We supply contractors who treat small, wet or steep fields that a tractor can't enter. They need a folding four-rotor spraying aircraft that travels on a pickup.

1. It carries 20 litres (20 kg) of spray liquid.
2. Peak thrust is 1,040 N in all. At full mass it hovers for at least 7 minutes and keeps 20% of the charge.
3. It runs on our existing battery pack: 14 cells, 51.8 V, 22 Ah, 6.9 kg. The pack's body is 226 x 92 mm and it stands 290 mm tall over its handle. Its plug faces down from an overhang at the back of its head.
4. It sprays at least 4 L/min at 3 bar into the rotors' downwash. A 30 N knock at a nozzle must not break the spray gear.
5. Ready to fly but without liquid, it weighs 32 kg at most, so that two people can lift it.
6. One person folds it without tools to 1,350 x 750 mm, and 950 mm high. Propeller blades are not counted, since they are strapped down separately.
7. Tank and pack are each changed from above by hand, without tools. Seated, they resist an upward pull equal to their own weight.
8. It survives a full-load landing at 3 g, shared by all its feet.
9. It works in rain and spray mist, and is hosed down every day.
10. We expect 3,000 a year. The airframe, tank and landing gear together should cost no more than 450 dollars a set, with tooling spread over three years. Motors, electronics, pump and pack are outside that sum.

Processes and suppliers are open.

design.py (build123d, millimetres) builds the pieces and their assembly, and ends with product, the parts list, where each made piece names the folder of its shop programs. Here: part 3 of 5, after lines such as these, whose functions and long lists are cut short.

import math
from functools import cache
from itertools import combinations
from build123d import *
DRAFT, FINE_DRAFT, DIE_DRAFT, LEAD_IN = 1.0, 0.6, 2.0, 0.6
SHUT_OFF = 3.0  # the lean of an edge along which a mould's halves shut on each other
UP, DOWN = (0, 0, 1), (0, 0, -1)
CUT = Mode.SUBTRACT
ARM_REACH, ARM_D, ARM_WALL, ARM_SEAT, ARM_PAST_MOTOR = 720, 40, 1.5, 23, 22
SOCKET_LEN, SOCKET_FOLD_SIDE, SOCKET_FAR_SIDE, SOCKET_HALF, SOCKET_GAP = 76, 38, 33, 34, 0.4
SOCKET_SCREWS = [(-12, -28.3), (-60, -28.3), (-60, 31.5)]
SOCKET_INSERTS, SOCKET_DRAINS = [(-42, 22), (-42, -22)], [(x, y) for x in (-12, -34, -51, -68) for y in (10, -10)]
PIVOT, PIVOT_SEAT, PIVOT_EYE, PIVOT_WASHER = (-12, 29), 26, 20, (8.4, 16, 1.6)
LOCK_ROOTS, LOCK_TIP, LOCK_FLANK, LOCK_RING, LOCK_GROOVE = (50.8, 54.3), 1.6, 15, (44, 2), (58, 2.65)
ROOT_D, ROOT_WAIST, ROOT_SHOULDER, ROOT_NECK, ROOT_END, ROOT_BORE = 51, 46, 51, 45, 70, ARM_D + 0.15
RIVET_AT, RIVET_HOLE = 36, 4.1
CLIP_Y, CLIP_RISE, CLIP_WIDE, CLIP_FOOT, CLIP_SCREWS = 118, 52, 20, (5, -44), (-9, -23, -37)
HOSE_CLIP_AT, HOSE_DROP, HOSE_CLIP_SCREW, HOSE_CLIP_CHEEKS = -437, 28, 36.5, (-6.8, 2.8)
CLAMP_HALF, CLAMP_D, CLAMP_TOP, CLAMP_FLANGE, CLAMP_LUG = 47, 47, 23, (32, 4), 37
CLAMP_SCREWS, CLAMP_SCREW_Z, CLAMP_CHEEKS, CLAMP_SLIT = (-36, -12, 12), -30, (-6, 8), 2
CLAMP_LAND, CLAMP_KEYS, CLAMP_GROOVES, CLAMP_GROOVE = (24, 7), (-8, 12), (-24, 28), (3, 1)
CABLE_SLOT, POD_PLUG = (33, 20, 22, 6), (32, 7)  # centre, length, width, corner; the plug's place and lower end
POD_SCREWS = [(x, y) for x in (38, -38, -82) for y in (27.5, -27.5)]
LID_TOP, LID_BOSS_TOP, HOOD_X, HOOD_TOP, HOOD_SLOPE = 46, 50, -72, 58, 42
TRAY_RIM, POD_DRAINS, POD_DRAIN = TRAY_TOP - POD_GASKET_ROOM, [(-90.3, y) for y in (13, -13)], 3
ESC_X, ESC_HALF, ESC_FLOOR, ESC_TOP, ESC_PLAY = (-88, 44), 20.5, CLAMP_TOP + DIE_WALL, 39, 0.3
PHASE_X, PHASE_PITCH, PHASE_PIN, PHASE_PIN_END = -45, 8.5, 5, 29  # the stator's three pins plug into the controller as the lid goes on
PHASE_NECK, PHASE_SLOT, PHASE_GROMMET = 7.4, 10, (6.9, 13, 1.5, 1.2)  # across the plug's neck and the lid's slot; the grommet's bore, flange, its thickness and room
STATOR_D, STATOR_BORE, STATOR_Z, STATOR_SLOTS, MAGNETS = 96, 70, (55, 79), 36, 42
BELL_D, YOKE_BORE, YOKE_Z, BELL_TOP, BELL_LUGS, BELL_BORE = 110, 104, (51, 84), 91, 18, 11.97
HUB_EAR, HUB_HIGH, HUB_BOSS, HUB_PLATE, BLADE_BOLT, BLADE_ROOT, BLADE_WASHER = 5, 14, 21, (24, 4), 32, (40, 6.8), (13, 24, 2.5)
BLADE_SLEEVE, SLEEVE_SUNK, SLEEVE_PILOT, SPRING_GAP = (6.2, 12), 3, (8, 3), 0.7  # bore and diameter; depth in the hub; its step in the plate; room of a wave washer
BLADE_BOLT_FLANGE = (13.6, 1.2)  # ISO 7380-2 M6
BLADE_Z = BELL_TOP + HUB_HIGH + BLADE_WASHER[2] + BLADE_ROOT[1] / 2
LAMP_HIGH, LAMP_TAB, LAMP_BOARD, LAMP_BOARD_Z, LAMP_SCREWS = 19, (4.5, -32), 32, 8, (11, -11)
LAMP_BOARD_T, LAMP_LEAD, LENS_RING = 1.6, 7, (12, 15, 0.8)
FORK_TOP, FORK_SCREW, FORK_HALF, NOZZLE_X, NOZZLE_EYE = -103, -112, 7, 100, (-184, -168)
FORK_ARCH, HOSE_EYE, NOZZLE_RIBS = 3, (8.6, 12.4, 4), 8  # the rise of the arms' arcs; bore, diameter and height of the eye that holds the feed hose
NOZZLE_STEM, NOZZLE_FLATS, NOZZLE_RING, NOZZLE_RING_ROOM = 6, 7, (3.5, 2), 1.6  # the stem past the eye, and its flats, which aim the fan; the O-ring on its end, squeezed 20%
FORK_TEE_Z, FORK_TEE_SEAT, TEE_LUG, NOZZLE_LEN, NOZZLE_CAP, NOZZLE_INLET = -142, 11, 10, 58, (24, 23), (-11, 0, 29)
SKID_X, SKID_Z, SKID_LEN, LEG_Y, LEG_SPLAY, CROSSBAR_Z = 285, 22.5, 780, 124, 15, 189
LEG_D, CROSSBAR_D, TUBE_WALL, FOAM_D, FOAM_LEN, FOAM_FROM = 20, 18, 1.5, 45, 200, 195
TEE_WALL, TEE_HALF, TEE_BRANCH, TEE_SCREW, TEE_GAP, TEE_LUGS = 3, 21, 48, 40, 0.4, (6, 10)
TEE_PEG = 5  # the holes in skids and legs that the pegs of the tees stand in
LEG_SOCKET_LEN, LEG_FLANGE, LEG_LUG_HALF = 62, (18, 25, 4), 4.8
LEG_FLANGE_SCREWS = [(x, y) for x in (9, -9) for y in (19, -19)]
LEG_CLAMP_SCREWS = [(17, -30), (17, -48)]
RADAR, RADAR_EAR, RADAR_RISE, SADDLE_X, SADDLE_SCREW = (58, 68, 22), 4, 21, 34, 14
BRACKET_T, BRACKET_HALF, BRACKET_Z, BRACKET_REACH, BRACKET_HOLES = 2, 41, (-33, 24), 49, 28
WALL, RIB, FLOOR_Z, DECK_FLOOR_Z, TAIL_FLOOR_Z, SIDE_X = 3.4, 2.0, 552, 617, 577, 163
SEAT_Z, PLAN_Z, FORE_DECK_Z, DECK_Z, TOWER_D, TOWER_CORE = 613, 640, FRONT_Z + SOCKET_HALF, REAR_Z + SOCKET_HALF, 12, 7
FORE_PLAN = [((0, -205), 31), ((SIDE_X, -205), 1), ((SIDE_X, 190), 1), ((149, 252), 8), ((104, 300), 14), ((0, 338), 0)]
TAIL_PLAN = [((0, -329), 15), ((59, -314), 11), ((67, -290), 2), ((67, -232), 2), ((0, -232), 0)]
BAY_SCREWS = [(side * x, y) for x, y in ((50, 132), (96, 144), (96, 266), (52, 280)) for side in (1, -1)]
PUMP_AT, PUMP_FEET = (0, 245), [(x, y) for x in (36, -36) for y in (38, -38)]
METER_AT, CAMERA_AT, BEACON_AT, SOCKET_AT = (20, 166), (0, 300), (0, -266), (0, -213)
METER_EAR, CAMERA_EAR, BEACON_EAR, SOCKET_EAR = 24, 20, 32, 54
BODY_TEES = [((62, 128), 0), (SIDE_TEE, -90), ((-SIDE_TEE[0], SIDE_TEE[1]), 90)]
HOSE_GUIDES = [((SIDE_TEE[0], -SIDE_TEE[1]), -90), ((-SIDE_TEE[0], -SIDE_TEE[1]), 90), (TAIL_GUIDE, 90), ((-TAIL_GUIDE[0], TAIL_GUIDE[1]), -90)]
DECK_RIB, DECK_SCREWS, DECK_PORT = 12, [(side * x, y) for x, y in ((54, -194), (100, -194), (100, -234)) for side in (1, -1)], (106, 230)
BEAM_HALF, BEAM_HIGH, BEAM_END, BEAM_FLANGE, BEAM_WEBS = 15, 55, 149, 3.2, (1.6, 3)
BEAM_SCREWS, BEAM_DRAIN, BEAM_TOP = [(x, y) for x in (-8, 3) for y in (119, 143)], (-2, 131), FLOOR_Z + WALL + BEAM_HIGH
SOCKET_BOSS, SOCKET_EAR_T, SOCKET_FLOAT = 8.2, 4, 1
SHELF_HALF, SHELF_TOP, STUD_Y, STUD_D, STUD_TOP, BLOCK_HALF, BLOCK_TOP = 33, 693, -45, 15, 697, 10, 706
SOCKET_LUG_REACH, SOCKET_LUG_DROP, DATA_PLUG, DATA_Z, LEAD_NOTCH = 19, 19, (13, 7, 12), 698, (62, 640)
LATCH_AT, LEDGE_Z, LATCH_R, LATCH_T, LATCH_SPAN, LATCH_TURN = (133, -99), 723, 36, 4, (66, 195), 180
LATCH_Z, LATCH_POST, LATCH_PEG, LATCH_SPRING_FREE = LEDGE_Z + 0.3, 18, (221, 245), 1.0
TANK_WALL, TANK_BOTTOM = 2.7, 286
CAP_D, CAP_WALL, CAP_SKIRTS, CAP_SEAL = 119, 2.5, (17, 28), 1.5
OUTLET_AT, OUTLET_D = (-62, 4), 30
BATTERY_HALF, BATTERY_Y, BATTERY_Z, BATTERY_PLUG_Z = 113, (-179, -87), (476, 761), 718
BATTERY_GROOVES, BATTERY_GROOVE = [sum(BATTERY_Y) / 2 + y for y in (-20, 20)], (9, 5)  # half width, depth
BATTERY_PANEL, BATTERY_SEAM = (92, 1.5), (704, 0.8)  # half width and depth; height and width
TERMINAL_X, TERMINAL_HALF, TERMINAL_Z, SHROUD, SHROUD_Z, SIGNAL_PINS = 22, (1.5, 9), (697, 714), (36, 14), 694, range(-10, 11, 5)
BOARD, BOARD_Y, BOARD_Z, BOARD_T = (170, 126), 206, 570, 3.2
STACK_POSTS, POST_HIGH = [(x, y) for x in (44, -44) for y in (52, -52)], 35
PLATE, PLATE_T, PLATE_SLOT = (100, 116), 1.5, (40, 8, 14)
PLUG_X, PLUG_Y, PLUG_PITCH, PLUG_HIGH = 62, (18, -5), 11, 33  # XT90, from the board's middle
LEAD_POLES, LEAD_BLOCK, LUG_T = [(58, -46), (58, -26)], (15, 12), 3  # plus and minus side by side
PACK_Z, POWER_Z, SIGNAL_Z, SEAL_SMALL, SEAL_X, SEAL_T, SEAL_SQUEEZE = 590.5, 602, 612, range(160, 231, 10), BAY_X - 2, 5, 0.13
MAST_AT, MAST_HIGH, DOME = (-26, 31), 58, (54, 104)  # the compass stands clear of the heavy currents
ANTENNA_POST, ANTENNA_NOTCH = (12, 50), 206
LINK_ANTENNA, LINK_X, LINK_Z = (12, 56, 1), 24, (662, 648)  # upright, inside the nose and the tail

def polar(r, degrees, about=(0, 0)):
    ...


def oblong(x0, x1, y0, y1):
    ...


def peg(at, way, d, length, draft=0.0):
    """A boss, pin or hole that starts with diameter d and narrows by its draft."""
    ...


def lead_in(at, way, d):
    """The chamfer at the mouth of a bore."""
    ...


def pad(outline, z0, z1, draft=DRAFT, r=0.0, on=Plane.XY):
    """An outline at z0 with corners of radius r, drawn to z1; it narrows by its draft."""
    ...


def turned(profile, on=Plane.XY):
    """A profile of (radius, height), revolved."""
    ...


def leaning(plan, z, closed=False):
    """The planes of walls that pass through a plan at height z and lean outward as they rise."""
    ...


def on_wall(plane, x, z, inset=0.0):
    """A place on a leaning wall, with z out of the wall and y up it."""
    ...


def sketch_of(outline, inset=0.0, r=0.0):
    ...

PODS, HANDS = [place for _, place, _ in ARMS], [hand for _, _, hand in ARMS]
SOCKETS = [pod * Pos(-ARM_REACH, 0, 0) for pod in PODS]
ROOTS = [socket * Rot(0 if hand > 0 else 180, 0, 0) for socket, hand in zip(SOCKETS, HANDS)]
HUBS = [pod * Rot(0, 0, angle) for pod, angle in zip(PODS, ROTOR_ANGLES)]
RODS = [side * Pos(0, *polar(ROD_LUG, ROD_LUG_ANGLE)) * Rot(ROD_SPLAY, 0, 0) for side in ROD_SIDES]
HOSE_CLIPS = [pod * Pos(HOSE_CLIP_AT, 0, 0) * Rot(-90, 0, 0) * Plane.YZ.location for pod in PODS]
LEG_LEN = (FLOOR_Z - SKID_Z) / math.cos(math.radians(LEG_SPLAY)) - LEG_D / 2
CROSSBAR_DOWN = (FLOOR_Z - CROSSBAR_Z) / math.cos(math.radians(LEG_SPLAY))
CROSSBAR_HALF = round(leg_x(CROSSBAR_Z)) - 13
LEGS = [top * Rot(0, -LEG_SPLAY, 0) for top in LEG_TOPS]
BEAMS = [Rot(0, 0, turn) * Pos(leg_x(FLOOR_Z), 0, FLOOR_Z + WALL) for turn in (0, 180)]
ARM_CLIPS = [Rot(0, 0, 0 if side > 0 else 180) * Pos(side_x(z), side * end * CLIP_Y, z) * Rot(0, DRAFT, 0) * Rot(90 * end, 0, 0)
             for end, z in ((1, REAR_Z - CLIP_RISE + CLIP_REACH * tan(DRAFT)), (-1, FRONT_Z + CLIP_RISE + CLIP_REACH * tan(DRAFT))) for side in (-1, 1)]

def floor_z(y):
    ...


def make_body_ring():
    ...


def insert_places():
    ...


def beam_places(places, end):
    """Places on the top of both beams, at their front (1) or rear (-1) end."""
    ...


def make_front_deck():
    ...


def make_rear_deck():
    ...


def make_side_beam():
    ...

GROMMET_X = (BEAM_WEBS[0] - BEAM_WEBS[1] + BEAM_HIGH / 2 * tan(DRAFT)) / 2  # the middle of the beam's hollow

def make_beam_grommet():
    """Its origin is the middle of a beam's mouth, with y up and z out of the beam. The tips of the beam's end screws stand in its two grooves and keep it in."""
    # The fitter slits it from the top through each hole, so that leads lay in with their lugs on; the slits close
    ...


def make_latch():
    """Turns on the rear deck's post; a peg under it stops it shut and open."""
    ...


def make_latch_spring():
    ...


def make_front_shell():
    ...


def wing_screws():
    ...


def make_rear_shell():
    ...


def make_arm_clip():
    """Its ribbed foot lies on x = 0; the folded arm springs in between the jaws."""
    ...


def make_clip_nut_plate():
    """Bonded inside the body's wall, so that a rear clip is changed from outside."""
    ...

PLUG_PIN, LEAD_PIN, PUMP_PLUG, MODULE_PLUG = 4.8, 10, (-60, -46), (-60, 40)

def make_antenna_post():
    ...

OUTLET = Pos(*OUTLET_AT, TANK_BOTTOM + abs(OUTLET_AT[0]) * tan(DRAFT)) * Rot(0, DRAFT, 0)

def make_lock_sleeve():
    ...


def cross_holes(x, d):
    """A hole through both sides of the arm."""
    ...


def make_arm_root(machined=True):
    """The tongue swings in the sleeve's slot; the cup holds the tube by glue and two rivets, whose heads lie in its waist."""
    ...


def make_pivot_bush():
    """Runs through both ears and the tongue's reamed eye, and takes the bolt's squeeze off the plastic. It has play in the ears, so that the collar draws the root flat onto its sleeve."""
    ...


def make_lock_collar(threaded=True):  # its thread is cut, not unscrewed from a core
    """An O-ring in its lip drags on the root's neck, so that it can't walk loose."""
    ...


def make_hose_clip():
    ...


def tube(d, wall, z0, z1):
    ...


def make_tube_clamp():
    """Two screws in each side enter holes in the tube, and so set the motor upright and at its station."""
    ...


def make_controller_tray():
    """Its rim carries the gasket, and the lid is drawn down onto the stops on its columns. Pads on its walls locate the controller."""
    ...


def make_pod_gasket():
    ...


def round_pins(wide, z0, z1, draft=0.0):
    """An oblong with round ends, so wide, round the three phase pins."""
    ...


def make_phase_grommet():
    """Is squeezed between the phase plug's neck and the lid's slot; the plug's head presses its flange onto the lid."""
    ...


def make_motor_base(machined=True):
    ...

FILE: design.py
def make_lamp_board():
    with BuildPart() as board:
        with BuildSketch():
            Circle(LAMP_BOARD / 2)
            with Locations(*[(x, 0) for x in LAMP_SCREWS]):
                Circle(1.2, mode=CUT)
        extrude(amount=LAMP_BOARD_T)
    return board.part


# ---------------------------------------------------------------- landing gear


def half_barrel(d, x0, x1):
    """The upper half of a cylinder along x, with drafted ends."""
    return peg((x0, 0, 0), (1, 0, 0), d, x1 - x0) & pad(oblong(x0, x1, -d, d), TEE_GAP, d)


def tee_screws(d, angle):
    return [polar(side * (d / 2 + 6), angle + 90, polar(TEE_SCREW, angle)) for side in (1, -1)]

def tee_half(d, angle, pilots):
    """Half a tee, pegged to a leg or skid along x, that clamps a branch of diameter d; pilots: which of its two lugs take a screw's thread."""
    with BuildPart() as half:
        add(half_barrel(LEG_D + 2 * TEE_WALL, -TEE_HALF, TEE_HALF))
        add(half_barrel(d + 2 * TEE_WALL - 0.4, 0, TEE_BRANCH).rotate(Axis.Z, angle))
        for (x, y), pilot in zip(tee_screws(d, angle), pilots):
            add(peg((x, y, TEE_GAP), UP, 10, TEE_LUGS[pilot] - TEE_GAP, DRAFT))
            add(peg((x, y, 0), UP, 2.7 if pilot else 3.7, 12, -FINE_DRAFT), mode=CUT)
        add(peg((-30, 0, 0), (1, 0, 0), LEG_D, 60), mode=CUT)
        add(peg((0, 0, 0), (*polar(1, angle), 0), d - 0.02, 60), mode=CUT)
        add(peg((0, 0, LEG_D / 2 + 0.5), DOWN, TEE_PEG - 0.1, 3, 2))
    return half.part


def make_foot_tee():
    return tee_half(LEG_D, 90, (False, True))


def make_cross_tee():
    return tee_half(CROSSBAR_D, 90 - LEG_SPLAY, (False, False))


def make_cross_tee_back():
    return tee_half(CROSSBAR_D, 90 + LEG_SPLAY, (True, True))


LEG_FLANGE_PLANE = Plane(Rot(0, LEG_SPLAY, 0))


def make_leg_socket(drilled=True):
    """The leg's axis is z; the flange lies against the body's floor."""
    half_x, half_y, thick = LEG_FLANGE
    with BuildPart() as socket:
        add(pad(oblong(-half_x, half_x - 0.5, -half_y, half_y), 8, -15, r=5))
        split(bisect_by=LEG_FLANGE_PLANE.offset(-thick))
        add(peg((0, 0, 8), DOWN, LEG_D + 8, LEG_SOCKET_LEN + 8, FINE_DRAFT))
        add(pad([(9, -LEG_LUG_HALF), (22, -LEG_LUG_HALF), (22, LEG_LUG_HALF), (9, LEG_LUG_HALF)], 0, 6 - LEG_SOCKET_LEN, 0.52))
        add(pad(oblong(-17, -9, -1.8, 1.8), 8, -36))
        split(bisect_by=LEG_FLANGE_PLANE, keep=Keep.BOTTOM)
        add([peg((0, 0, -LEG_SOCKET_LEN), UP, LEG_D if drilled else LEG_D - 0.2, 80, 0 if drilled else 0.52), lead_in((0, 0, -LEG_SOCKET_LEN), UP, LEG_D)], mode=CUT)
        add(pad(oblong(0, 30, -1.3, 1.3), -LEG_SOCKET_LEN - 1, 0, 0.52).split(LEG_FLANGE_PLANE.offset(0.2 - thick), Keep.BOTTOM), mode=CUT)
        if drilled:
            add([peg((x, -10, z), (0, 1, 0), 3.2, 20) for x, z in LEG_CLAMP_SCREWS], mode=CUT)
            add([peg((x, y, 1), DOWN, 4.5, thick + 2).moved(LEG_FLANGE_PLANE.location) for x, y in LEG_FLANGE_SCREWS], mode=CUT)
    return socket.part


def make_leg():
    with BuildPart() as leg:
        add(tube(LEG_D, TUBE_WALL, -LEG_LEN, 10))
        split(bisect_by=LEG_FLANGE_PLANE, keep=Keep.BOTTOM)
        add(peg((0, -LEG_D, -CROSSBAR_DOWN), (0, 1, 0), TEE_PEG, 2 * LEG_D), mode=CUT)
    return leg.part


def straight_tube(d, wall, length):
    with BuildPart() as piece:
        with BuildSketch():
            Circle(d / 2)
            Circle(d / 2 - wall, mode=CUT)
        extrude(amount=length / 2, both=True)
    return piece.part


def make_skid():
    with BuildPart() as skid:
        add(straight_tube(LEG_D, TUBE_WALL, SKID_LEN))
        add([peg((-LEG_D, 0, z), (1, 0, 0), TEE_PEG, 2 * LEG_D) for z in (LEG_Y, -LEG_Y)], mode=CUT)
    return skid.part


def make_crossbar():
    return straight_tube(CROSSBAR_D, TUBE_WALL, 2 * CROSSBAR_HALF)


FOAM_WALL = 12.8


def make_skid_sleeve():
    return straight_tube(FOAM_D, FOAM_WALL, FOAM_LEN)


def saddle_throat():
    """The way in for the crossbar, under a saddle's cradle."""
    r = CROSSBAR_D / 2
    return pad(oblong(-30, 30, -r - 0.5, r + 0.5), -r, -0.5, SHUT_OFF)


def make_radar_saddle():
    """Draws the crossbar, along x, against the back of a radar."""
    r = CROSSBAR_D / 2
    with BuildPart() as saddle:
        add(peg((-6, 0, 0), (1, 0, 0), CROSSBAR_D + 6, 12))
        add(pad(oblong(-6, 6, -r - 3.4, r + 3.4), 1 - r, 0))
        add(pad(oblong(-5, 5, -20, 20), 1 - r, 20), mode=Mode.INTERSECT)
        add([peg((0, y, 1 - r), UP, 8.6, 12, DRAFT) for y in (SADDLE_SCREW, -SADDLE_SCREW)])
        add(peg((-8, 0, 0), (1, 0, 0), CROSSBAR_D, 16), mode=CUT)
        add(saddle_throat(), mode=CUT)
        add([peg((0, y, -r), UP, 3, 16, FINE_DRAFT) for y in (SADDLE_SCREW, -SADDLE_SCREW)], mode=CUT)
    return saddle.part


def make_radar_bracket():
    """Its back lies on y = 0 against the crossbar; the height radar hangs under its foot."""
    low, top = BRACKET_Z
    with BuildPart() as bracket:
        with BuildSketch(Plane.YZ) as section:
            Polygon((0, top), (0, low), (BRACKET_REACH, low), (BRACKET_REACH, low + BRACKET_T), (BRACKET_T, low + BRACKET_T), (BRACKET_T, top), align=None)
            fillet(section.vertices().sort_by_distance((0, low, 0))[0], 2 * BRACKET_T + 0.5)
            fillet(section.vertices().sort_by_distance((BRACKET_T, low + BRACKET_T, 0))[0], BRACKET_T + 0.5)
        extrude(amount=BRACKET_HALF, both=True)
        fillet(bracket.edges().filter_by(Axis.Y).group_by(Axis.Z)[-1] + bracket.edges().filter_by(Axis.Z).group_by(Axis.Y)[-1], 4)
        for x in (SADDLE_X, -SADDLE_X):
            add([peg((x, -1, z), (0, 1, 0), 3.8, 4) for z in (SADDLE_SCREW, -SADDLE_SCREW)], mode=CUT)
            add([peg((x, BRACKET_HOLES + y, low - 1), UP, 3.4, 4) for y in (SADDLE_SCREW, -SADDLE_SCREW)], mode=CUT)
    return bracket.part


# ---------------------------------------------------------------- bought parts

CAP_HEADS = {3: (5.5, 3, 2.5), 4: (7, 4, 3)}  # ISO 4762: head, height, key
BUTTON_HEADS = {3: (5.7, 1.65, 2), 4: (7.6, 2.2, 2.5), 5: (9.5, 2.75, 3), 6: (10.5, 3.3, 4), 8: (14, 4.4, 5)}  # ISO 7380
NUTS = {3: (5.5, 2.4, 0), 4: (7, 3.2, 1.8), 8: (13, 6.8, 2.4)}  # flats, height, nylon ring


def hexagon(flats, z0, z1):
    return pad([polar(flats / math.sqrt(3), 60 * k) for k in range(6)], z0, z1, 0)


def socket_screw(d, length, heads):
    head, high, key = heads[d]
    crown = [(head / 2, high - 0.1 * d), (head / 2 - 0.1 * d, high)] if heads is CAP_HEADS else [(head / 2, 0.15 * high), (0.43 * head, 0.5 * high), (0.62 * key, high)]
    with BuildPart() as screw:
        add(turned([(0, -length), (0.39 * d, -length), (d / 2, 0.11 * d - length), (d / 2, 0), (head / 2, 0), *crown, (0, high)]))
        add(hexagon(key, 0.4 * high, high), mode=CUT)
    return screw.part


def make_blade_bolt():
    """A button head on a flange, which spreads the preload over the hub plate."""
    (flange, thick), (_, high, key) = BLADE_BOLT_FLANGE, BUTTON_HEADS[6]
    with BuildPart() as bolt:
        add([socket_screw(6, 30, BUTTON_HEADS), peg((0, 0, 0), UP, flange, thick)])
        add(hexagon(key, 0.4 * high, high), mode=CUT)
    return bolt.part


def tapping_screw(d, length):
    with BuildPart() as screw:
        add(turned([(0, -length), (0.1 * d, -length), (d / 2, 0.8 * d - length), (d / 2, 0), (0.95 * d, 0), (0.95 * d, 0.48 * d), (0.62 * d, 0.83 * d), (0, 0.83 * d)]))
        with Locations(*[Pos(0, 0, 0.8 * d) * Rot(0, 0, turn) for turn in (0, 90)]):
            Box(d, 0.24 * d, 0.8 * d, mode=CUT)
    return screw.part


def nut(d, flats, high, ring):
    with BuildPart() as piece:
        add(hexagon(flats, 0, high))
        if ring:
            add(peg((0, 0, high), UP, 0.94 * flats, ring, 15))
        add(peg((0, 0, 0), UP, d, high + ring), mode=CUT)
    return piece.part


def ring(bore, d, high, z=0.0):
    return turned(oblong(bore / 2, d / 2, z, z + high))


def case(x, y, high, r=3.0):
    """A potted module with a socket in each side."""
    with BuildPart() as module:
        add(pad(oblong(-x / 2, x / 2, -y / 2, y / 2), 0, high, 0, r))
        chamfer(module.edges().group_by(Axis.Z)[-1], 1)
        with GridLocations(0, y, 1, 2), Locations((0, 0, high / 2)):
            Box(x - 16, 4, high / 2.5, mode=CUT)
        with GridLocations(x, 0, 2, 1), Locations((0, 0, high / 2)):
            Box(4, y - 16, high / 2.5, mode=CUT)
    return module.part


def make_arm_tube():
    """Comes cut, chamfered and drilled in one line for the root's rivets and the pod's screws."""
    r, end = ARM_D / 2, ARM_REACH + ARM_PAST_MOTOR
    with BuildPart() as arm:
        add(turned([(r - ARM_WALL, ARM_SEAT), (r - 0.5, ARM_SEAT), (r, ARM_SEAT + 0.5), (r, end - 0.5), (r - 0.5, end), (r - ARM_WALL, end)], Plane.YZ))
        add([cross_holes(x, RIVET_HOLE) for x in [RIVET_AT] + [ARM_REACH + key for key in CLAMP_KEYS]], mode=CUT)
    return arm.part


def make_root_rivet():
    grip = (ROOT_WAIST - ARM_D) / 2 + ARM_WALL + 0.2
    with BuildPart() as rivet:
        add(turned([(1, 1.3), (2.6, 1), (4, 0.3), (4, 0), (2, 0), (2, -grip), (2.6, -grip), (2.6, -grip - 2), (1.6, -grip - 3.2), (1, -grip - 3.2)]))
    return rivet.part


def make_stator_core():
    with BuildPart() as core:
        with BuildSketch(Plane.XY.offset(STATOR_Z[0])):
            Circle(STATOR_BORE / 2 + 3)
            with PolarLocations(41.5, STATOR_SLOTS):
                Rectangle(11, 3)
            with PolarLocations(STATOR_D / 2 - 0.7, STATOR_SLOTS):
                Rectangle(1.2, 6.4)
            Circle(STATOR_BORE / 2 + 0.02, mode=CUT)
        extrude(amount=STATOR_Z[1] - STATOR_Z[0])
    return core.part


def make_stator_winding():
    high = STATOR_Z[1] - STATOR_Z[0]
    with BuildPart() as winding:
        with BuildSketch(Plane.YZ.offset(STATOR_BORE / 2 + 3.2)):
            with Locations((0, STATOR_Z[0] + high / 2)):
                RectangleRounded(6.4, high + 7, 2.5)
                Rectangle(3, high, mode=CUT)
        one = extrude(amount=8.2)
        add([one.rotate(Axis.Z, 360 * k / STATOR_SLOTS) for k in range(1, STATOR_SLOTS)])
        add(ring(80, 96, 1.5, LEAD_FRAME_Z))
    return winding.part


LEAD_FRAME_Z, PHASE_PINS = STATOR_Z[0] - 4, [(PHASE_X, k * PHASE_PITCH) for k in (-1, 0, 1)]


def make_phase_plug():
    """Comes moulded onto the stator's lead frame; its place in the lid's slot clocks the stator, and keys the phases."""
    head = LID_TOP + PHASE_GROMMET[3]
    with BuildPart() as plug:
        add([round_pins(PHASE_SLOT + 1, head, LEAD_FRAME_Z), round_pins(PHASE_NECK, ESC_TOP + 1, head)])
        chamfer(plug.edges().group_by(Axis.Z)[0], LEAD_IN)
        add([peg((*p, ESC_TOP), UP, PHASE_PIN, LEAD_FRAME_Z - ESC_TOP) for p in PHASE_PINS], mode=CUT)
    return plug.part


def make_phase_pin():
    with BuildPart() as pin:
        add(peg((0, 0, PHASE_PIN_END), UP, PHASE_PIN, LEAD_FRAME_Z - PHASE_PIN_END))
        chamfer(pin.edges().group_by(Axis.Z)[0], 1)
    return pin.part


def wave_washer(bore, d, thick, room):
    """Three waves, drawn 0.2 into what they press on."""
    rise = room + 0.2 - thick
    section = lambda k: Wire.make_polygon([(r, 0, z + rise * (1 - math.cos(math.pi * k / 4)) / 2) for r, z in oblong(bore / 2, d / 2, 0, thick)]).rotate(Axis.Z, 15 * k)
    with BuildPart() as spring:
        add([Solid.make_loft([section(k) for k in range(start, start + 5)]) for start in range(0, 24, 4)])
    return spring.part


def make_magnet_ring():
    with BuildPart() as rotor:
        add(ring(YOKE_BORE, BELL_D, YOKE_Z[1] - YOKE_Z[0], YOKE_Z[0]))
        with BuildSketch(Plane.XY.offset(STATOR_Z[0])):
            with PolarLocations(YOKE_BORE / 2 - 1.5, MAGNETS):
                Rectangle(3.6, 6)
        extrude(amount=STATOR_Z[1] - STATOR_Z[0])
    return rotor.part


def plug_nose(grip=0.0):  # XT90
    """Keyed by two cut corners; its socket is smaller by the grip."""
    x = POD_PLUG[0]
    return extrude(Plane.XY.offset(ESC_FLOOR) * sketch_of([(x - 4, -9.5), (x + 4, -9.5), (x + 4, 7), (x + 1.5, 9.5), (x - 1.5, 9.5), (x - 4, 7)], grip), amount=10, mode=Mode.PRIVATE)


def make_motor_controller():
    """Its three phase sockets have flared mouths, and float by 0.5."""
    with BuildPart() as controller:
        add(pad(oblong(*ESC_X, -ESC_HALF, ESC_HALF), ESC_FLOOR, ESC_TOP, 0, 3))
        add([cut for p in PHASE_PINS for cut in (peg((*p, ESC_TOP), DOWN, PHASE_PIN, ESC_TOP - PHASE_PIN_END + 1), lead_in((*p, ESC_TOP), DOWN, PHASE_PIN))], mode=CUT)
        add([peg((-81, y, ESC_TOP), UP, 12.5, 14) for y in (-13.5, 0, 13.5)])
        add(plug_nose(0.02), mode=CUT)
    return controller.part


def make_pod_plug():  # XT90 with two signal pins
    """Goes up through the clamp's slot into the controller, so that a pod comes off without its leads."""
    x, end = POD_PLUG
    with BuildPart() as plug:
        add(pad(oblong(x - 5, x + 5, -10.5, 10.5), end, ESC_FLOOR, 0, 2))
        add(plug_nose())
    return plug.part


def make_nozzle_body():
    """Anti-drip body with a bulkhead stem; its origin is under the fork's eye, and the diaphragm valve points to +x."""
    eye = NOZZLE_EYE[1] - NOZZLE_EYE[0]
    with BuildPart() as nozzle:
        add(turned([(0, eye + NOZZLE_STEM), (4, eye + NOZZLE_STEM), (4, 0), (9, 0), (9, -6), (7, -8), (7, -20), (9.5, -22), (9.5, -27), (8, -28), (8, -52), (10.5, -53),
                    (10.5, -NOZZLE_LEN), (7, -NOZZLE_LEN), (7, -NOZZLE_LEN - 9), (0, -NOZZLE_LEN - 9)]))
        add(turned([(0, 0), (10, 0), (10, 14), (14.5, 15), (14.5, 27), (11, 30), (7, 38), (4, 40), (0, 40)], Plane.YZ).moved(Pos(0, 0, -38)))
        grip = pad([(16, 13), (38, 5), (38, 8), (28, 15.5), (16, 15.5)], -0.8, 0.8, 0)
        add([grip.rotate(Axis.X, 360 * (k + 0.5) / NOZZLE_RIBS).moved(Pos(0, 0, -38)) for k in range(NOZZLE_RIBS)])
        add([peg((0, 0, -80), UP, 3, 120)] + [pad(oblong(-5, 5, side * NOZZLE_FLATS / 2, side * 5), 0, eye + NOZZLE_STEM, 0) for side in (1, -1)], mode=CUT)
    return nozzle.part


def make_nozzle_elbow():
    """Screws onto the nozzle's stem, which it draws up into the fork's eye; its floor then squeezes the O-ring on the stem's end."""
    eye, (reach, _, z) = NOZZLE_EYE[1] - NOZZLE_EYE[0], NOZZLE_INLET
    with BuildPart() as elbow:
        add([hexagon(11, eye, eye + 8.5), peg((0, 0, eye), UP, 9.6, z - eye + 5), peg(NOZZLE_INLET, (1, 0, 0), 9, -reach)])
        add([peg((0, 0, eye), UP, 8, NOZZLE_STEM + NOZZLE_RING_ROOM), peg((0, 0, eye), UP, 3, z - eye + 2), peg(NOZZLE_INLET, (1, 0, 0), 6, 6), peg(NOZZLE_INLET, (1, 0, 0), 3.8, -reach)], mode=CUT)
    return elbow.part


def make_nozzle_cap():
    d, high = NOZZLE_CAP
    with BuildPart() as cap:
        add(turned([(7, 0), (d / 2, 0), (d / 2, -12), (d / 2 - 3, -17), (5, -high), (0.6, -high), (1.5, -9), (7, -9)]))
        add(pad([(-14.5, -2), (14.5, -2), (13, -20), (7, -20), (7, -12), (-7, -12), (-7, -20), (-13, -20)], -1.5, 1.5, 0, on=Plane.YZ) - peg((0, 0, 0), DOWN, 16, 30))
    return cap.part


TEE_PORT, TEE_HIGH = 17, 7


def push_in_tee(run, branch):
    """Runs along x, branches to +y, with a screw lug behind."""
    with BuildPart() as tee:
        add([peg((-TEE_PORT, 0, 0), (1, 0, 0), run + 5.4, 2 * TEE_PORT), peg((0, 0, 0), (0, 1, 0), branch + 5, TEE_PORT + 2)])
        add(pad(oblong(-4, 4, -TEE_LUG - 4, -3), 2, TEE_HIGH, 0, 2))
        add([peg((-20, 0, 0), (1, 0, 0), run, 40), peg((0, 0, 0), (0, 1, 0), branch, 22), peg((0, -TEE_LUG, -8), UP, 3.2, 16)], mode=CUT)
    return tee.part


def tee_ports(tee):
    return [facing(tee, (side * TEE_PORT, 0, 0), (side, 0, 0)) for side in (1, -1)] + [facing(tee, (0, TEE_PORT + 2, 0), (0, 1, 0))]


def make_hose_guide():
    with BuildPart() as guide:
        add(peg((-4, 0, 0), (1, 0, 0), 11.6, 8))
        add(pad(oblong(-4, 4, -TEE_LUG - 4, 0), 4, TEE_HIGH, 0))
        add([peg((-5, 0, 0), (1, 0, 0), 8.6, 10), peg((0, -TEE_LUG, 0), UP, 3.2, 8)], mode=CUT)
    return guide.part


PUMP_AXIS, PUMP_INLET, PUMP_OUTLET, PUMP_PORTS = -36, 20, 56, -47
UNION_D, UNION_LEN, UNION_NUT, UNION_BEAD = 12, 7, (16, 12, 9), 7.5  # the outlet's M12 x 1 union: its nut's flats, length and mouth; the bead that the hose is pushed over
UNION = Pos(PUMP_OUTLET, -29, PUMP_AXIS) * Rot(90, 0, 0) * Rot(0, 0, 90)


def make_pump():
    with BuildPart() as pump:
        add(pad(oblong(-44, 44, -46, 46), 0, -3, 0, 6))
        add(pad(oblong(-40, 40, -14, 14), -3, -20, 0))
        add(turned([(0, -70), (24, -70), (28, -66), (28, 6), (0, 6)], Plane.YZ).moved(Pos(0, 0, PUMP_AXIS)))
        add(pad(oblong(-29, 29, PUMP_AXIS - 34, PUMP_AXIS + 30), 6, 64, 0, 9, Plane.YZ))
        add(peg((64, 0, PUMP_AXIS), (1, 0, 0), 40, 6, 20))
        add([peg((x, -28, PUMP_AXIS), (0, -1, 0), d, -PUMP_PORTS - 28) for x, d in ((PUMP_INLET, 10.5), (PUMP_OUTLET, 6.5))])
        add([shape.moved(UNION) for shape in (peg((0, 0, 0), UP, UNION_D, UNION_LEN), peg((0, 0, UNION_NUT[1] + 1), UP, UNION_BEAD, 3, 15))])
        add(turned([(0, -62), (4.03, -62), (4.03, -54), (22, -54), (22, -4), (4.03, -4), (4.03, 8), (20, 8), (20, 60), (0, 60)], Plane.YZ).moved(Pos(0, 0, PUMP_AXIS)), mode=CUT)
        add([peg((x, 0, PUMP_AXIS), (0, -1, 0), d, 60) for x, d in ((PUMP_INLET, 8), (PUMP_OUTLET, 4.5))], mode=CUT)
        add([peg((x, y, 0), DOWN, 4.6, 3) for x, y in PUMP_FEET], mode=CUT)
    return pump.part


def make_pump_nut():
    """Traps the pressure hose behind the bead of the pump's outlet."""
    flats, long, mouth = UNION_NUT
    with BuildPart() as union:
        add(hexagon(flats, 0, long))
        add([peg((0, 0, 0), UP, UNION_D, UNION_LEN + 1), peg((0, 0, 0), UP, mouth, long)], mode=CUT)
    return union.part


def make_pump_rotor():
    with BuildPart() as rotor:
        add(turned([(0, -61.9), (4, -61.9), (4, -52), (20, -52), (20, -6), (4, -6), (4, 8.1), (6, 8.1), (6, 13), (0, 13)], Plane.YZ))
        add(peg((12, 0, 0), (1, 0, 0.1), 30, 3))
    return rotor.part


def ears(half, thick):
    """A mounting strap under a floor, with a screw hole at each end."""
    return pad(oblong(-half - 4.5, half + 4.5, -4.5, 4.5), 0, -thick, 0, 3).cut(*[peg((x, 0, 0), DOWN, 3.2, thick) for x in (half, -half)])


def make_flow_meter():
    with BuildPart() as meter:
        add([ears(METER_EAR, 3), peg((0, 0, 0), DOWN, 34, 48), peg((0, 0, PUMP_AXIS), (0, 1, 0), 10.5, 26), peg((0, 0, -48), DOWN, 10.5, 14)])
        add([peg((0, -4, PUMP_AXIS), (0, 1, 0), 8, 34), peg((0, 0, PUMP_AXIS + 4), DOWN, 8, 34)], mode=CUT)
    return meter.part


def make_camera():
    with BuildPart() as camera:
        add([ears(CAMERA_EAR, 3), pad(oblong(-14, 14, -7, 18), 0, -28, 0, 3), peg((0, 16, -15), (0, 1, -0.15), 18, 12)])
    return camera.part


def make_beacon():
    with BuildPart() as beacon:
        add([ears(BEACON_EAR, 2), turned([(0, 0), (26, 0), (25, -5), (20, -8), (0, -8)])])
    return beacon.part


def make_radar():
    wide, high, deep = RADAR
    with BuildPart() as radar:
        add(pad(oblong(-SADDLE_X - 5, SADDLE_X + 5, -SADDLE_SCREW - 5, RADAR_RISE + high / 2), 0, RADAR_EAR, 0, 4))
        add(pad(oblong(-wide / 2, wide / 2, RADAR_RISE - high / 2, RADAR_RISE + high / 2 - 1), RADAR_EAR, deep, 3, 6))
        fillet(radar.edges().group_by(Axis.Z)[-1], 2.5)
        add([peg((x, y, 0), UP, 3.8, RADAR_EAR) for x in (SADDLE_X, -SADDLE_X) for y in (-SADDLE_SCREW, SADDLE_SCREW, RADAR_RISE + 26)], mode=CUT)
    return radar.part


POLES = [Pos(SOCKET_AT[0] + x, SOCKET_AT[1], 0) for x in (TERMINAL_X, -TERMINAL_X)]
PINS = [Pos(SOCKET_AT[0] + x, SOCKET_AT[1], 0) for x in SIGNAL_PINS]
SOCKET_FLOOR = SHROUD_Z - 1


def terminal_plan(thicker=0.0, wider=0.0):
    x, y = TERMINAL_HALF
    return oblong(-x - thicker, x + thicker, -y - wider, y + wider)


def make_battery_terminal():
    """The live contact, sunk in the pack's plug."""
    low, high = TERMINAL_Z
    with BuildPart() as terminal:
        add(pad(terminal_plan(1.5, 2), low, high + 5, 0))
        add(pad(terminal_plan(0, 0.5), low, high + 2, 0), mode=CUT)
    return terminal.part


def make_socket_contact():
    """The blade, and the bar that leads back to its M8 terminal."""
    with BuildPart() as contact:
        add(pad(terminal_plan(), DECK_Z + 2, TERMINAL_Z[1], 0))
        chamfer(contact.edges().group_by(Axis.Z)[-1], 0.8)
        add([pad(oblong(-7, 7, STUD_Y, TERMINAL_HALF[1]), DECK_Z + 2, DECK_Z + 5, 0), peg((0, STUD_Y, DECK_Z + 1), UP, STUD_D, STUD_TOP - DECK_Z - 1)])
        add(peg((0, STUD_Y, STUD_TOP), DOWN, 8, STUD_TOP - DECK_Z - 2), mode=CUT)
    return contact.part


def make_socket_lug():
    """Its origin is under its eye; the barrel points down."""
    with BuildPart() as lug:
        add([pad(oblong(-7.5, 7.5, -SOCKET_LUG_REACH - 1, 8), 0, LUG_T, 0, 4), peg((0, -SOCKET_LUG_REACH, LUG_T), DOWN, 10.4, SOCKET_LUG_DROP + LUG_T)])
        add(peg((0, 0, 0), UP, 8.4, LUG_T), mode=CUT)
    return lug.part


def data_nose(grip=0.0):
    """Keyed by two cut corners; it points to -z, and its socket is smaller by the grip."""
    x, y = DATA_PLUG[0] / 2 - 1, DATA_PLUG[1] / 2 - 1
    return extrude(sketch_of([(-x, -y), (x, -y), (x, y - 1.5), (x - 1.5, y), (1.5 - x, y), (-x, y - 1.5)], grip), amount=-8, mode=Mode.PRIVATE)


DATA_SOCKET = Pos(0, STUD_Y - BLOCK_HALF, DATA_Z) * Rot(90, 0, 0)


def make_data_plug():
    wide, high, long = DATA_PLUG
    with BuildPart() as plug:
        add([pad(oblong(-wide / 2, wide / 2, -high / 2, high / 2), 0, long, 0, 1.5), data_nose()])
    return plug.part


def signal_pin(tip):
    """Its head is moulded into the socket."""
    return turned([(0, DECK_Z + 2), (1.8, DECK_Z + 2), (1.8, DECK_Z + 5), (1, DECK_Z + 5), (1, tip - 1), (0.4, tip), (0, tip)])


def make_battery():
    (back, front), (bottom, top), (groove, deep), (plug_x, plug_y) = BATTERY_Y, BATTERY_Z, BATTERY_GROOVE, SHROUD
    middle, wide, (panel, sunk), (seam, gap) = (back + front) / 2, BATTERY_HALF + 3.5, BATTERY_PANEL, BATTERY_SEAM
    with BuildPart() as battery:
        add(pad(oblong(-BATTERY_HALF, BATTERY_HALF, back, front), bottom, DECK_Z, 0, 4))
        chamfer(battery.edges().group_by(Axis.Z)[0], 2)
        add(pad(oblong(-wide, wide, back - 2, front + 2), DECK_Z, top - 3, 0, 9))
        fillet(battery.edges().group_by(Axis.Z)[-1], 4)
        add(pad(oblong(-wide - 1, wide + 1, back - 3, front + 3), seam, seam + gap, 0) - pad(oblong(gap - wide, wide - gap, back - 2 + gap, front + 2 - gap), seam, seam + gap, 0, 9 - gap), mode=CUT)
        add([pad(oblong(-panel, panel, y - sunk, y + sunk), bottom, DECK_Z, 0) for y in (back, front)], mode=CUT)
        add(pad([(back, BATTERY_PLUG_Z), (back, top - 8), (back - 22, top - 9), (back - 58, 728), (back - 58, BATTERY_PLUG_Z)], -61, 61, 0, 2, Plane.YZ))
        add(pad(oblong(-plug_x, plug_x, -plug_y, plug_y), BATTERY_PLUG_Z, SHROUD_Z, 0, 3).moved(Pos(SOCKET_AT)))
        add([shape.moved(pole) for pole in POLES for shape in (pad(terminal_plan(1.5, 2), TERMINAL_Z[0], TERMINAL_Z[1] + 5, 0), pad(terminal_plan(0.6, 0.6), SHROUD_Z, TERMINAL_Z[0], 0))], mode=CUT)
        add([peg((0, 0, SHROUD_Z), UP, 2.2, 25).moved(pin) for pin in PINS], mode=CUT)
        add(pad(oblong(-70, 70, middle - 26, middle + 26), top, top - 14, 0, 4), mode=CUT)
        add(pad(oblong(-panel, panel, back - 1, front + 1), bottom, bottom + 5, 0), mode=CUT)
        for side in (1, -1):
            add(pad(oblong(side * 70, side * 92, middle - 15, middle + 15), top - 5, top + 5, 12, 3))
            add(pad(oblong(middle - 22, middle + 20, LEDGE_Z, 740), side * wide, side * (wide - 16), 0, 2, Plane.YZ), mode=CUT)
            add([pad(oblong(side * (BATTERY_HALF - deep), side * (BATTERY_HALF + 1), y - groove, y + groove), bottom, DECK_Z, 0) for y in BATTERY_GROOVES], mode=CUT)
            add([peg((side * (wide - 2), y, 712), UP, 7, 38) for y in (back, front)], mode=CUT)
            add([peg((side * 30, back - 47, 728), UP, 6, 20), peg((side * 30, back - 30, 740), UP, 4, 20)], mode=CUT)
        add(peg((*LATCH_AT, LEDGE_Z), UP, 2 * LATCH_R + 2, 740 - LEDGE_Z), mode=CUT)  # the latch's ledge
        add(make_battery_handle().moved(Pos(0, middle, top)), mode=CUT)
    return battery.part


def make_battery_handle():
    with BuildPart() as handle:
        add(pad(oblong(-70, 70, -11, 11), -4, 5, 0))
        fillet(handle.edges().filter_by(Axis.X), 3)
        Box(164, 14, 4)
    return handle.part


def make_battery_socket():
    """A cup with a flared mouth round the blades; it floats on two bosses of the deck, so that the contacts never hold the pack. A barrier parts its two terminals."""
    (x, y), rim, back = SHROUD, BATTERY_PLUG_Z - 2, STUD_Y - BLOCK_HALF
    room = oblong(-x - 0.3, x + 0.3, -y - 0.3, y + 0.3)
    with BuildPart() as socket:
        add(pad(oblong(-x - 6, x + 6, -y - 5, y + 5), DECK_Z, rim, 0, 5))
        add(pad(oblong(-SOCKET_EAR - 8, SOCKET_EAR + 8, -8, 8), DECK_Z, DECK_Z + SOCKET_EAR_T, 0, 6))
        add(pad(oblong(-SHELF_HALF, SHELF_HALF, back, -y), DECK_Z, SHELF_TOP, 0, 2))
        add([pad(oblong(-half, half, back, STUD_Y + BLOCK_HALF), SHELF_TOP, top, 0, 2) for half, top in ((SHELF_HALF, STUD_TOP - 1), (BLOCK_HALF, BLOCK_TOP))])
        add([pad(room, SOCKET_FLOOR, rim, 0, 3), pad(room, rim - 5, rim, -30, 3), peg((0, 0, SOCKET_FLOOR + 1), (0, 1, 0), 3, 30), data_nose(0.02).moved(DATA_SOCKET)], mode=CUT)
        add([peg((side * TERMINAL_X, STUD_Y, DECK_Z + 1), UP, STUD_D, STUD_TOP - DECK_Z) for side in (1, -1)], mode=CUT)
        add([shape.moved(Pos(SOCKET_AT).inverse() * place) for places, shape in ((POLES, make_socket_contact()), (PINS, signal_pin(rim))) for place in places], mode=CUT)
        add([peg((side * SOCKET_EAR, 0, DECK_Z), UP, SOCKET_BOSS + 2 * SOCKET_FLOAT, SOCKET_EAR_T) for side in (1, -1)], mode=CUT)
    return socket.part


def make_pack_terminal():
    d, high = LEAD_BLOCK
    with BuildPart() as terminal:
        add([peg((0, 0, 0), UP, d, high), peg((0, 0, 0), DOWN, LEAD_PIN - 0.2, BOARD_T + 1)])
        add(peg((0, 0, high), DOWN, 8, high - 1), mode=CUT)
    return terminal.part


LUG_REACH = 25


def make_pack_lug():
    """Its origin is under its eye; the barrel points to +x."""
    axis = PACK_Z - BOARD_Z - BOARD_T - LEAD_BLOCK[1]
    with BuildPart() as lug:
        add([pad(oblong(-8, 13, -7.5, 7.5), 0, LUG_T, 0, 4), peg((10, 0, axis), (1, 0, 0), 10.4, LUG_REACH - 10)])
        add(peg((0, 0, 0), UP, 8.4, LUG_T), mode=CUT)
    return lug.part


def make_motor_plug():  # XT90, mated, its leads leaving sideways
    with BuildPart() as plug:
        add(pad([(-5, -10.5), (5, -10.5), (5, 7.5), (2, 10.5), (-2, 10.5), (-5, 7.5)], 0, PLUG_HIGH - 8, 0))
        add(pad(oblong(-4.4, 4.4, -10, 10), PLUG_HIGH - 8, PLUG_HIGH, 0, 3))
        add([peg((0, side * PLUG_PITCH / 2, 0), DOWN, PLUG_PIN - 0.3, BOARD_T + 1) for side in (1, -1)])
    return plug.part


def make_stack_post():
    with BuildPart() as post:
        add([hexagon(5.5, 0, POST_HIGH), peg((0, 0, 0), DOWN, 3, 6)])
        add(peg((0, 0, POST_HIGH), DOWN, 3, 8), mode=CUT)
    return post.part


def make_compass_mast():
    with BuildPart() as mast:
        add(turned([(0, 0), (12, 0), (12, 2), (3, 5), (3, MAST_HIGH - 5), (12, MAST_HIGH - 2), (12, MAST_HIGH), (0, MAST_HIGH)]))
    return mast.part


def make_antenna():
    with BuildPart() as antenna:
        add(turned([(4, 0), (12, 0), (14, 2), (14, 16), (11.5, 19), (11.5, 61), (9.5, 63), (0, 63), (0, 10), (4, 10)]))
    return antenna.part


def make_link_antenna():
    wide, high, thick = LINK_ANTENNA
    return pad(oblong(-wide / 2, wide / 2, -high / 2, high / 2), 0, -thick, 0, 1)


def make_vent_valve():
    with BuildPart() as valve:
        add(turned([(1, -CAP_WALL - 3), (2.6, -CAP_WALL - 3), (3.6, -CAP_WALL), (3, -CAP_WALL), (3, 0), (13, 0), (12, 4), (9, 5), (1, 5)]))
    return valve.part


# The outlet's thread, the end of its neck, the bowl's floor, and the coupling's mouth and bore; the seal's bore, diameter, thickness and room
OUTLET_THREAD, OUTLET_END, BOWL_FLOOR, COUPLING, COUPLING_D, OUTLET_SEAL = 42, -19, -43, (0, 42, -33), 14, (35, 41, 2, 1.6)
PLUG_STEM, PLUG_BARB = 14, 24
# From the coupling's mouth, with z out of it: an O-ring, squeezed 20%, seals the plug, and a sprung thumb latch drops into its groove
COUPLING_MOUTH = Pos(COUPLING) * Rot(-90, 0, 0)
PLUG_RING, PLUG_GROOVE_D, RING_GROOVE, CATCH_GROOVE = (11.5, 1.5), 11.6, (-10.5, -8.5), (-3.6, -2.3)
COUPLING_HEAD = (-13, 11, 11, 12)  # its thumb side and far side, half its width, its length
CATCH_Z, CATCH_T, CATCH_HALF, CATCH_EYE, CATCH_TRAVEL, CATCH_PLAY = -3.4, 0.8, 9, 14.6, 1.4, 0.1
CATCH_SPRING, CATCH_SPRING_Z = (3.6, 4.5, 5.6), -8  # bore, diameter and fitted length; it is 8 long when free, and presses with 3 N
CATCH_SPRING_AT = Plane((COUPLING_HEAD[0] - CATCH_TRAVEL, 0, CATCH_SPRING_Z), z_dir=(1, 0, 0)).location


def make_outlet_spigot():
    """Is spun onto the tank's floor, and ends flush with its inside."""
    bore, pilot, neck = OUTLET_D / 2 - 2.5, OUTLET_D / 2, OUTLET_THREAD / 2
    with BuildPart() as spigot:
        add(turned([(bore, TANK_WALL), (pilot, TANK_WALL), (pilot, 0), (neck + 5, 0), (neck + 5, -3), (neck, -3), (neck, OUTLET_END), (bore, OUTLET_END)]))
    return spigot.part


def make_filter_bowl():
    """The tank's sump; it unscrews by hand from outside, with the strainer in it."""
    neck, seat, room = OUTLET_THREAD / 2, OUTLET_END - OUTLET_SEAL[3], OUTLET_SEAL[0] / 2
    (near, far, half, long), slot = COUPLING_HEAD, CATCH_HALF + CATCH_PLAY
    with BuildPart() as bowl:
        add(turned([(0, BOWL_FLOOR - 3), (room + 1, BOWL_FLOOR - 3), (room + 4, BOWL_FLOOR), (room + 4, seat - 5), (neck + 5, seat - 2), (neck + 5, -4), (0, -4)]))
        add([pad(oblong(neck + 3, neck + 7, -1.5, 1.5), -4, seat, 0, 1).rotate(Axis.Z, 30 * k) for k in range(12)])
        add([peg(COUPLING, (0, -1, 0), COUPLING_D + 5, COUPLING[1]), pad(oblong(near, far, -half, half), 0, -long, 0, 1).moved(COUPLING_MOUTH)])
        add(pad(oblong(near, far, -slot, slot), CATCH_Z - CATCH_PLAY, CATCH_Z + CATCH_T + CATCH_PLAY, 0).moved(COUPLING_MOUTH), mode=CUT)
        add(peg((0, 0, 0), UP, CATCH_SPRING[1] + 0.3, CATCH_SPRING[2]).moved(COUPLING_MOUTH * CATCH_SPRING_AT), mode=CUT)
        add([peg((0, 0, BOWL_FLOOR), UP, 2 * room, -BOWL_FLOOR), peg((0, 0, seat), UP, OUTLET_THREAD, -seat)], mode=CUT)
        add([peg(COUPLING, (0, -1, 0), COUPLING_D, PLUG_STEM), peg(COUPLING, (0, -1, 0), 8, COUPLING[1])], mode=CUT)
    return bowl.part

def make_coupling_latch():
    """Slides across the coupling's mouth; its thumb pad stops it pressed, and its tail stops it let go."""
    (near, far, _, long), top = COUPLING_HEAD, CATCH_Z + CATCH_T
    thumb = near - CATCH_TRAVEL
    with BuildPart() as latch:
        add(pad(oblong(thumb, far, -CATCH_HALF, CATCH_HALF), CATCH_Z, top, 0))
        add([pad(oblong(x, x + CATCH_T, -CATCH_HALF, CATCH_HALF), top, end, 0) for x, end in ((thumb - CATCH_T, -long), (far, -long / 2))])
        add(peg((-CATCH_TRAVEL, 0, CATCH_Z), UP, CATCH_EYE, CATCH_T), mode=CUT)
    return latch.part


def make_outlet_strainer():
    with BuildPart() as strainer:
        add(ring(OUTLET_D - 5, OUTLET_D - 2, OUTLET_END - BOWL_FLOOR, BOWL_FLOOR))
        add([pad(oblong(-20, 20, -6, 6), BOWL_FLOOR + 2, OUTLET_END - 3, 0).rotate(Axis.Z, turn) for turn in (0, 90)], mode=CUT)
    return strainer.part


def make_hose_plug():
    """Its origin is the coupling's mouth; its nose pushes the latch aside, and both halves shut when it is drawn."""
    stem = COUPLING_D / 2 - 0.05
    with BuildPart() as plug:
        add(turned([(4, -PLUG_STEM), (stem - CATCH_TRAVEL, -PLUG_STEM), (stem, 2.5 - PLUG_STEM), (stem, 0), (9, 0), (9, 8), (5.25, 8), (5.25, PLUG_BARB), (4, PLUG_BARB)]))
        add([ring(PLUG_GROOVE_D, COUPLING_D, high - low, low) for low, high in (RING_GROOVE, CATCH_GROOVE)], mode=CUT)
    return plug.part


# ---------------------------------------------------------------- places

PLACED, WIDE_WASHER = {}, (5.3, 15, 1.2)


def facing(place, at, direction=UP):
    """A place in another place, with its z toward direction."""
    return place * Plane(at, z_dir=direction).location


def copies(name, shape, places):
    PLACED[name] = list(places)
    return [place * shape for place in PLACED[name]]


HERE = Location()
BLADES = [hub * Rot(0, 0, turn) * Pos(BLADE_BOLT, 0, BLADE_Z) for hub in HUBS for turn in (0, 180)]
LAMPS = [pod * Pos(CLAMP_HALF, 0, 0) * Plane.YZ.location for pod in PODS]
NOZZLES = [rod * Rot(0, 0, turn) * Pos(NOZZLE_X, 0, NOZZLE_EYE[0]) for rod in RODS for turn in (0, 180)]
FORK_TEES = [rod * Pos(0, FORK_TEE_SEAT + TEE_HIGH, FORK_TEE_Z) * Rot(90, 0, 0) for rod in RODS]
FLOOR_TEES = [Pos(*at, FLOOR_Z - TEE_HIGH) * Rot(0, 0, turn) for at, turn in BODY_TEES]
GUIDES = [Pos(*at, floor_z(at[1]) - TEE_HIGH) * Rot(0, 0, turn) for at, turn in HOSE_GUIDES]
FOOT_TEES = [leg * Pos(0, 0, -LEG_LEN - LEG_D / 2) * Rot(0, 0, turn) * Plane.YZ.location for leg in LEGS for turn in (0, 180)]
CROSSINGS = [leg * Pos(0, 0, -CROSSBAR_DOWN) * Plane((0, 0, 0), x_dir=UP, z_dir=(0, -1, 0)).location for leg in LEGS]
CROSSING_BACKS = [tee * Rot(0, 180, 0) for tee in CROSSINGS]
RADARS = [Pos(0, LEG_Y + CROSSBAR_D / 2 + BRACKET_T, CROSSBAR_Z) * Rot(0, 0, 180) * Rot(90, 0, 0), Pos(0, -LEG_Y - CROSSBAR_D / 2, CROSSBAR_Z) * Rot(90, 0, 0),
          Pos(0, LEG_Y + CROSSBAR_D / 2 + BRACKET_HOLES, CROSSBAR_Z + BRACKET_Z[0]) * Rot(180, 0, 0)]
RADAR_HOLES = [(x, y) for x in (SADDLE_X, -SADDLE_X) for y in (SADDLE_SCREW, -SADDLE_SCREW)]
STACK = Pos(0, BOARD_Y, BOARD_Z + BOARD_T)
PLATES = [STACK * Pos(0, 0, POST_HIGH), STACK * Pos(0, 0, 2 * POST_HIGH + PLATE_T)]
PUMP = Pos(*PUMP_AT, FLOOR_Z)
ANTENNA = SOCKETS[0] * Pos(*SOCKET_INSERTS[0], SOCKET_HALF)
LINKS = [on_wall(wall, LINK_X, z, WALL).location for wall, z in zip((leaning(FORE_PLAN, PLAN_Z)[4], leaning(TAIL_PLAN, DECK_Z)[0]), LINK_Z)]
PIVOTS = [socket * Pos(PIVOT[0], hand * PIVOT[1], 0) for socket, hand in zip(SOCKETS, HANDS)]
LUGS = [STACK * Pos(*pole, LEAD_BLOCK[1]) for pole in LEAD_POLES]
SOCKET_LUGS = [pole * Pos(0, STUD_Y, STUD_TOP) for pole in POLES]
GROMMETS = [beam * Pos(GROMMET_X, end * BEAM_END, BEAM_HIGH / 2) * Rot(0, 0, 90 + 90 * end) * Rot(90, 0, 0) for beam in BEAMS for end in (1, -1)]
LATCH = Pos(*LATCH_AT, LATCH_Z)
HOSE_PLUG = OUTLET * COUPLING_MOUTH
# The seats of the wide washers that keep the latch and the battery socket on their bosses
KEEPERS = [LATCH * Pos(0, 0, LATCH_T + SPRING_GAP)] + [Pos(SOCKET_AT[0] + x, SOCKET_AT[1], DECK_Z + SOCKET_EAR_T + 0.2) for x in (SOCKET_EAR, -SOCKET_EAR)]


def handed(places, hand, each=1):
    return [place for k, place in enumerate(places) if HANDS[k // each] == hand]


if __name__ == "__main__":
    m3x8, m3x12, m4x14 = socket_screw(3, 8, BUTTON_HEADS), socket_screw(3, 12, CAP_HEADS), socket_screw(4, 14, CAP_HEADS)
    m4x8, m4x12, wide_washer = socket_screw(4, 8, BUTTON_HEADS), socket_screw(4, 12, BUTTON_HEADS), ring(*WIDE_WASHER)
    t29x9, t29x13, t35x16, t42x13 = tapping_screw(2.9, 9.5), tapping_screw(2.9, 13), tapping_screw(3.5, 16), tapping_screw(4.2, 13)
    assembly = Compound(children=[
        *copies("Body ring", make_body_ring(), [HERE]),  # Body ring
        *copies("Body insert", ring(3, 4, 6, -6), [Pos(p) for p in insert_places()]),  # Body insert
        *copies("Side beam", make_side_beam(), BEAMS),  # Side beam
        *copies("Beam grommet", make_beam_grommet(), GROMMETS),  # Beam grommet
        *copies("Front deck", make_front_deck(), [HERE]),  # Front deck
        *copies("Rear deck", make_rear_deck(), [HERE]),  # Rear deck
        *copies("Front beam screw", socket_screw(4, 14, BUTTON_HEADS), [Pos(*p, FORE_DECK_Z) for p in beam_places(BEAM_SCREWS, 1)]),  # Front beam screw
        *copies("Rear beam screw", m4x8, [Pos(*p, BEAM_TOP + WALL) for p in beam_places(BEAM_SCREWS, -1)]),  # Rear beam screw
        *copies("Deck screw", tapping_screw(4.2, 16), [Pos(*p, DECK_Z) for p in DECK_SCREWS]),  # Deck screw
        *copies("Front shell", make_front_shell(), [HERE]),  # Front shell
        *copies("Rear shell", make_rear_shell(), [HERE]),  # Rear shell
        *copies("Shell screw", m3x8, [Pos(x, y, z + 2) for x, y, z in insert_places()[:6]]),  # Shell screw
        *copies("Wing screw", m4x8, [Pos(x, y, z + 2) for x, y, z in wing_screws()]),  # Wing screw
        *copies("Cap insert", ring(4, 5, 6, -6), [ANTENNA] + [Pos(p) for p in wing_screws()]),  # Cap insert
        *copies("Bay insert", ring(4, 5, 6, -6), [Pos(*p, FORE_DECK_Z - WALL) for p in BAY_SCREWS]),  # Bay insert
        *copies("Socket screw", tapping_screw(4.8, 50), [facing(s, (x, hand * y, -SOCKET_HALF), DOWN) for s, hand in zip(SOCKETS, HANDS) for x, y in SOCKET_SCREWS]),  # Socket screw
        *copies("Lock sleeve", make_lock_sleeve(), ROOTS),  # Lock sleeve
        *copies("Pivot bush", make_pivot_bush(), [pivot * Pos(0, 0, -PIVOT_SEAT) for pivot in PIVOTS]),  # Pivot bush
        *copies("Pivot washer", ring(*PIVOT_WASHER), [facing(pivot, (0, 0, side * PIVOT_SEAT), (0, 0, side)) for pivot in PIVOTS for side in (1, -1)]),  # Pivot washer
        *copies("Pivot bolt", socket_screw(8, 65, BUTTON_HEADS), [pivot * Pos(0, 0, PIVOT_SEAT + PIVOT_WASHER[2]) for pivot in PIVOTS]),  # Pivot bolt
        *copies("Pivot nut", nut(8, *NUTS[8]), [facing(pivot, (0, 0, -PIVOT_SEAT - PIVOT_WASHER[2]), DOWN) for pivot in PIVOTS]),  # Pivot nut
        *copies("Arm clip", make_arm_clip(), ARM_CLIPS),  # Arm clip
        *copies("Arm clip screw", m4x12, [facing(clip, (CLIP_FOOT[0], y, 0), (1, 0, 0)) for clip in ARM_CLIPS for y in CLIP_SCREWS]),  # Arm clip screw
        *copies("Clip nut plate", make_clip_nut_plate(), [clip * Pos(-WALL, CLIP_SCREWS[1], 0) * Rot(0, -90, 0) for clip in ARM_CLIPS[2:]]),  # Clip nut plate
        *copies("Antenna post", make_antenna_post(), [ANTENNA]),  # Antenna post
        *copies("Antenna", make_antenna(), [ANTENNA * Pos(0, 0, ANTENNA_POST[1])]),  # Antenna
        *copies("Link antenna", make_link_antenna(), LINKS),  # Link antenna
        *copies("Latch", make_latch(), [LATCH]),  # Latch
        *copies("Latch spring", make_latch_spring(), [LATCH * Pos(0, 0, LATCH_T + SPRING_GAP)]),  # Latch spring
        *copies("Keeper washer", wide_washer, KEEPERS),  # Keeper washer
        *copies("Keeper screw", t42x13, [seat * Pos(0, 0, WIDE_WASHER[2]) for seat in KEEPERS]),  # Keeper screw

        *copies("Arm root", make_arm_root(), ROOTS),  # Arm root
        *copies("Lock collar", make_lock_collar(), [root * Plane.YZ.location for root in ROOTS]),  # Lock collar
        *copies("Collar ring", Torus(sum(LOCK_RING) / 2, LOCK_RING[1] / 2), [root * Plane.YZ.offset(LOCK_GROOVE[0] + LOCK_GROOVE[1] / 2).location for root in ROOTS]),  # Collar ring
        *copies("Arm tube", make_arm_tube(), SOCKETS),  # Arm tube
        *copies("Root rivet", make_root_rivet(), [facing(s, (RIVET_AT, side * ROOT_WAIST / 2, 0), (0, side, 0)) for s in SOCKETS for side in (1, -1)]),  # Root rivet
        *copies("Hose clip", make_hose_clip(), HOSE_CLIPS),  # Hose clip
        *copies("Hose clip screw", t29x9, [facing(clip, (HOSE_CLIP_SCREW, HOSE_CLIP_CHEEKS[1] - 0.02, 0), (0, 1, 0)) for clip in HOSE_CLIPS]),  # Hose clip screw

        *copies("Tube clamp", make_tube_clamp(), PODS),  # Tube clamp
        *copies("Tube clamp screw", m4x14, [facing(pod, (x, CLAMP_CHEEKS[0], CLAMP_SCREW_Z), (0, -1, 0)) for pod in PODS for x in CLAMP_SCREWS]),  # Tube clamp screw
        *copies("Key screw", socket_screw(4, 6, BUTTON_HEADS), [facing(pod, (x, side * CLAMP_LAND[0], 0), (0, side, 0)) for pod in PODS for side in (1, -1) for x in CLAMP_KEYS]),  # Key screw
        *copies("Controller tray", make_controller_tray(), PODS),  # Controller tray
        *copies("Pod gasket", make_pod_gasket(), [pod * Pos(0, 0, TRAY_RIM) for pod in PODS]),  # Pod gasket
        *copies("Motor controller", make_motor_controller(), PODS),  # Motor controller
        *copies("Pod plug", make_pod_plug(), PODS),  # Pod plug
        *copies("Motor base", make_motor_base(), PODS),  # Motor base
        *copies("Pod screw", socket_screw(4, 30, CAP_HEADS), [facing(pod, (x, y, CLAMP_TOP - CLAMP_FLANGE[1]), DOWN) for pod in PODS for x, y in POD_SCREWS[:4]]),  # Pod screw
        *copies("Tray screw", socket_screw(4, 25, CAP_HEADS), [facing(pod, (x, y, CLAMP_TOP), DOWN) for pod in PODS for x, y in POD_SCREWS[4:]]),  # Tray screw
        *copies("Stator core", make_stator_core(), PODS),  # Stator core
        *copies("Stator winding", make_stator_winding(), PODS),  # Stator winding
        *copies("Phase plug", make_phase_plug(), PODS),  # Phase plug
        *copies("Phase pin", make_phase_pin(), [pod * Pos(*p, 0) for pod in PODS for p in PHASE_PINS]),  # Phase pin
        *copies("Phase grommet", make_phase_grommet(), PODS),  # Phase grommet
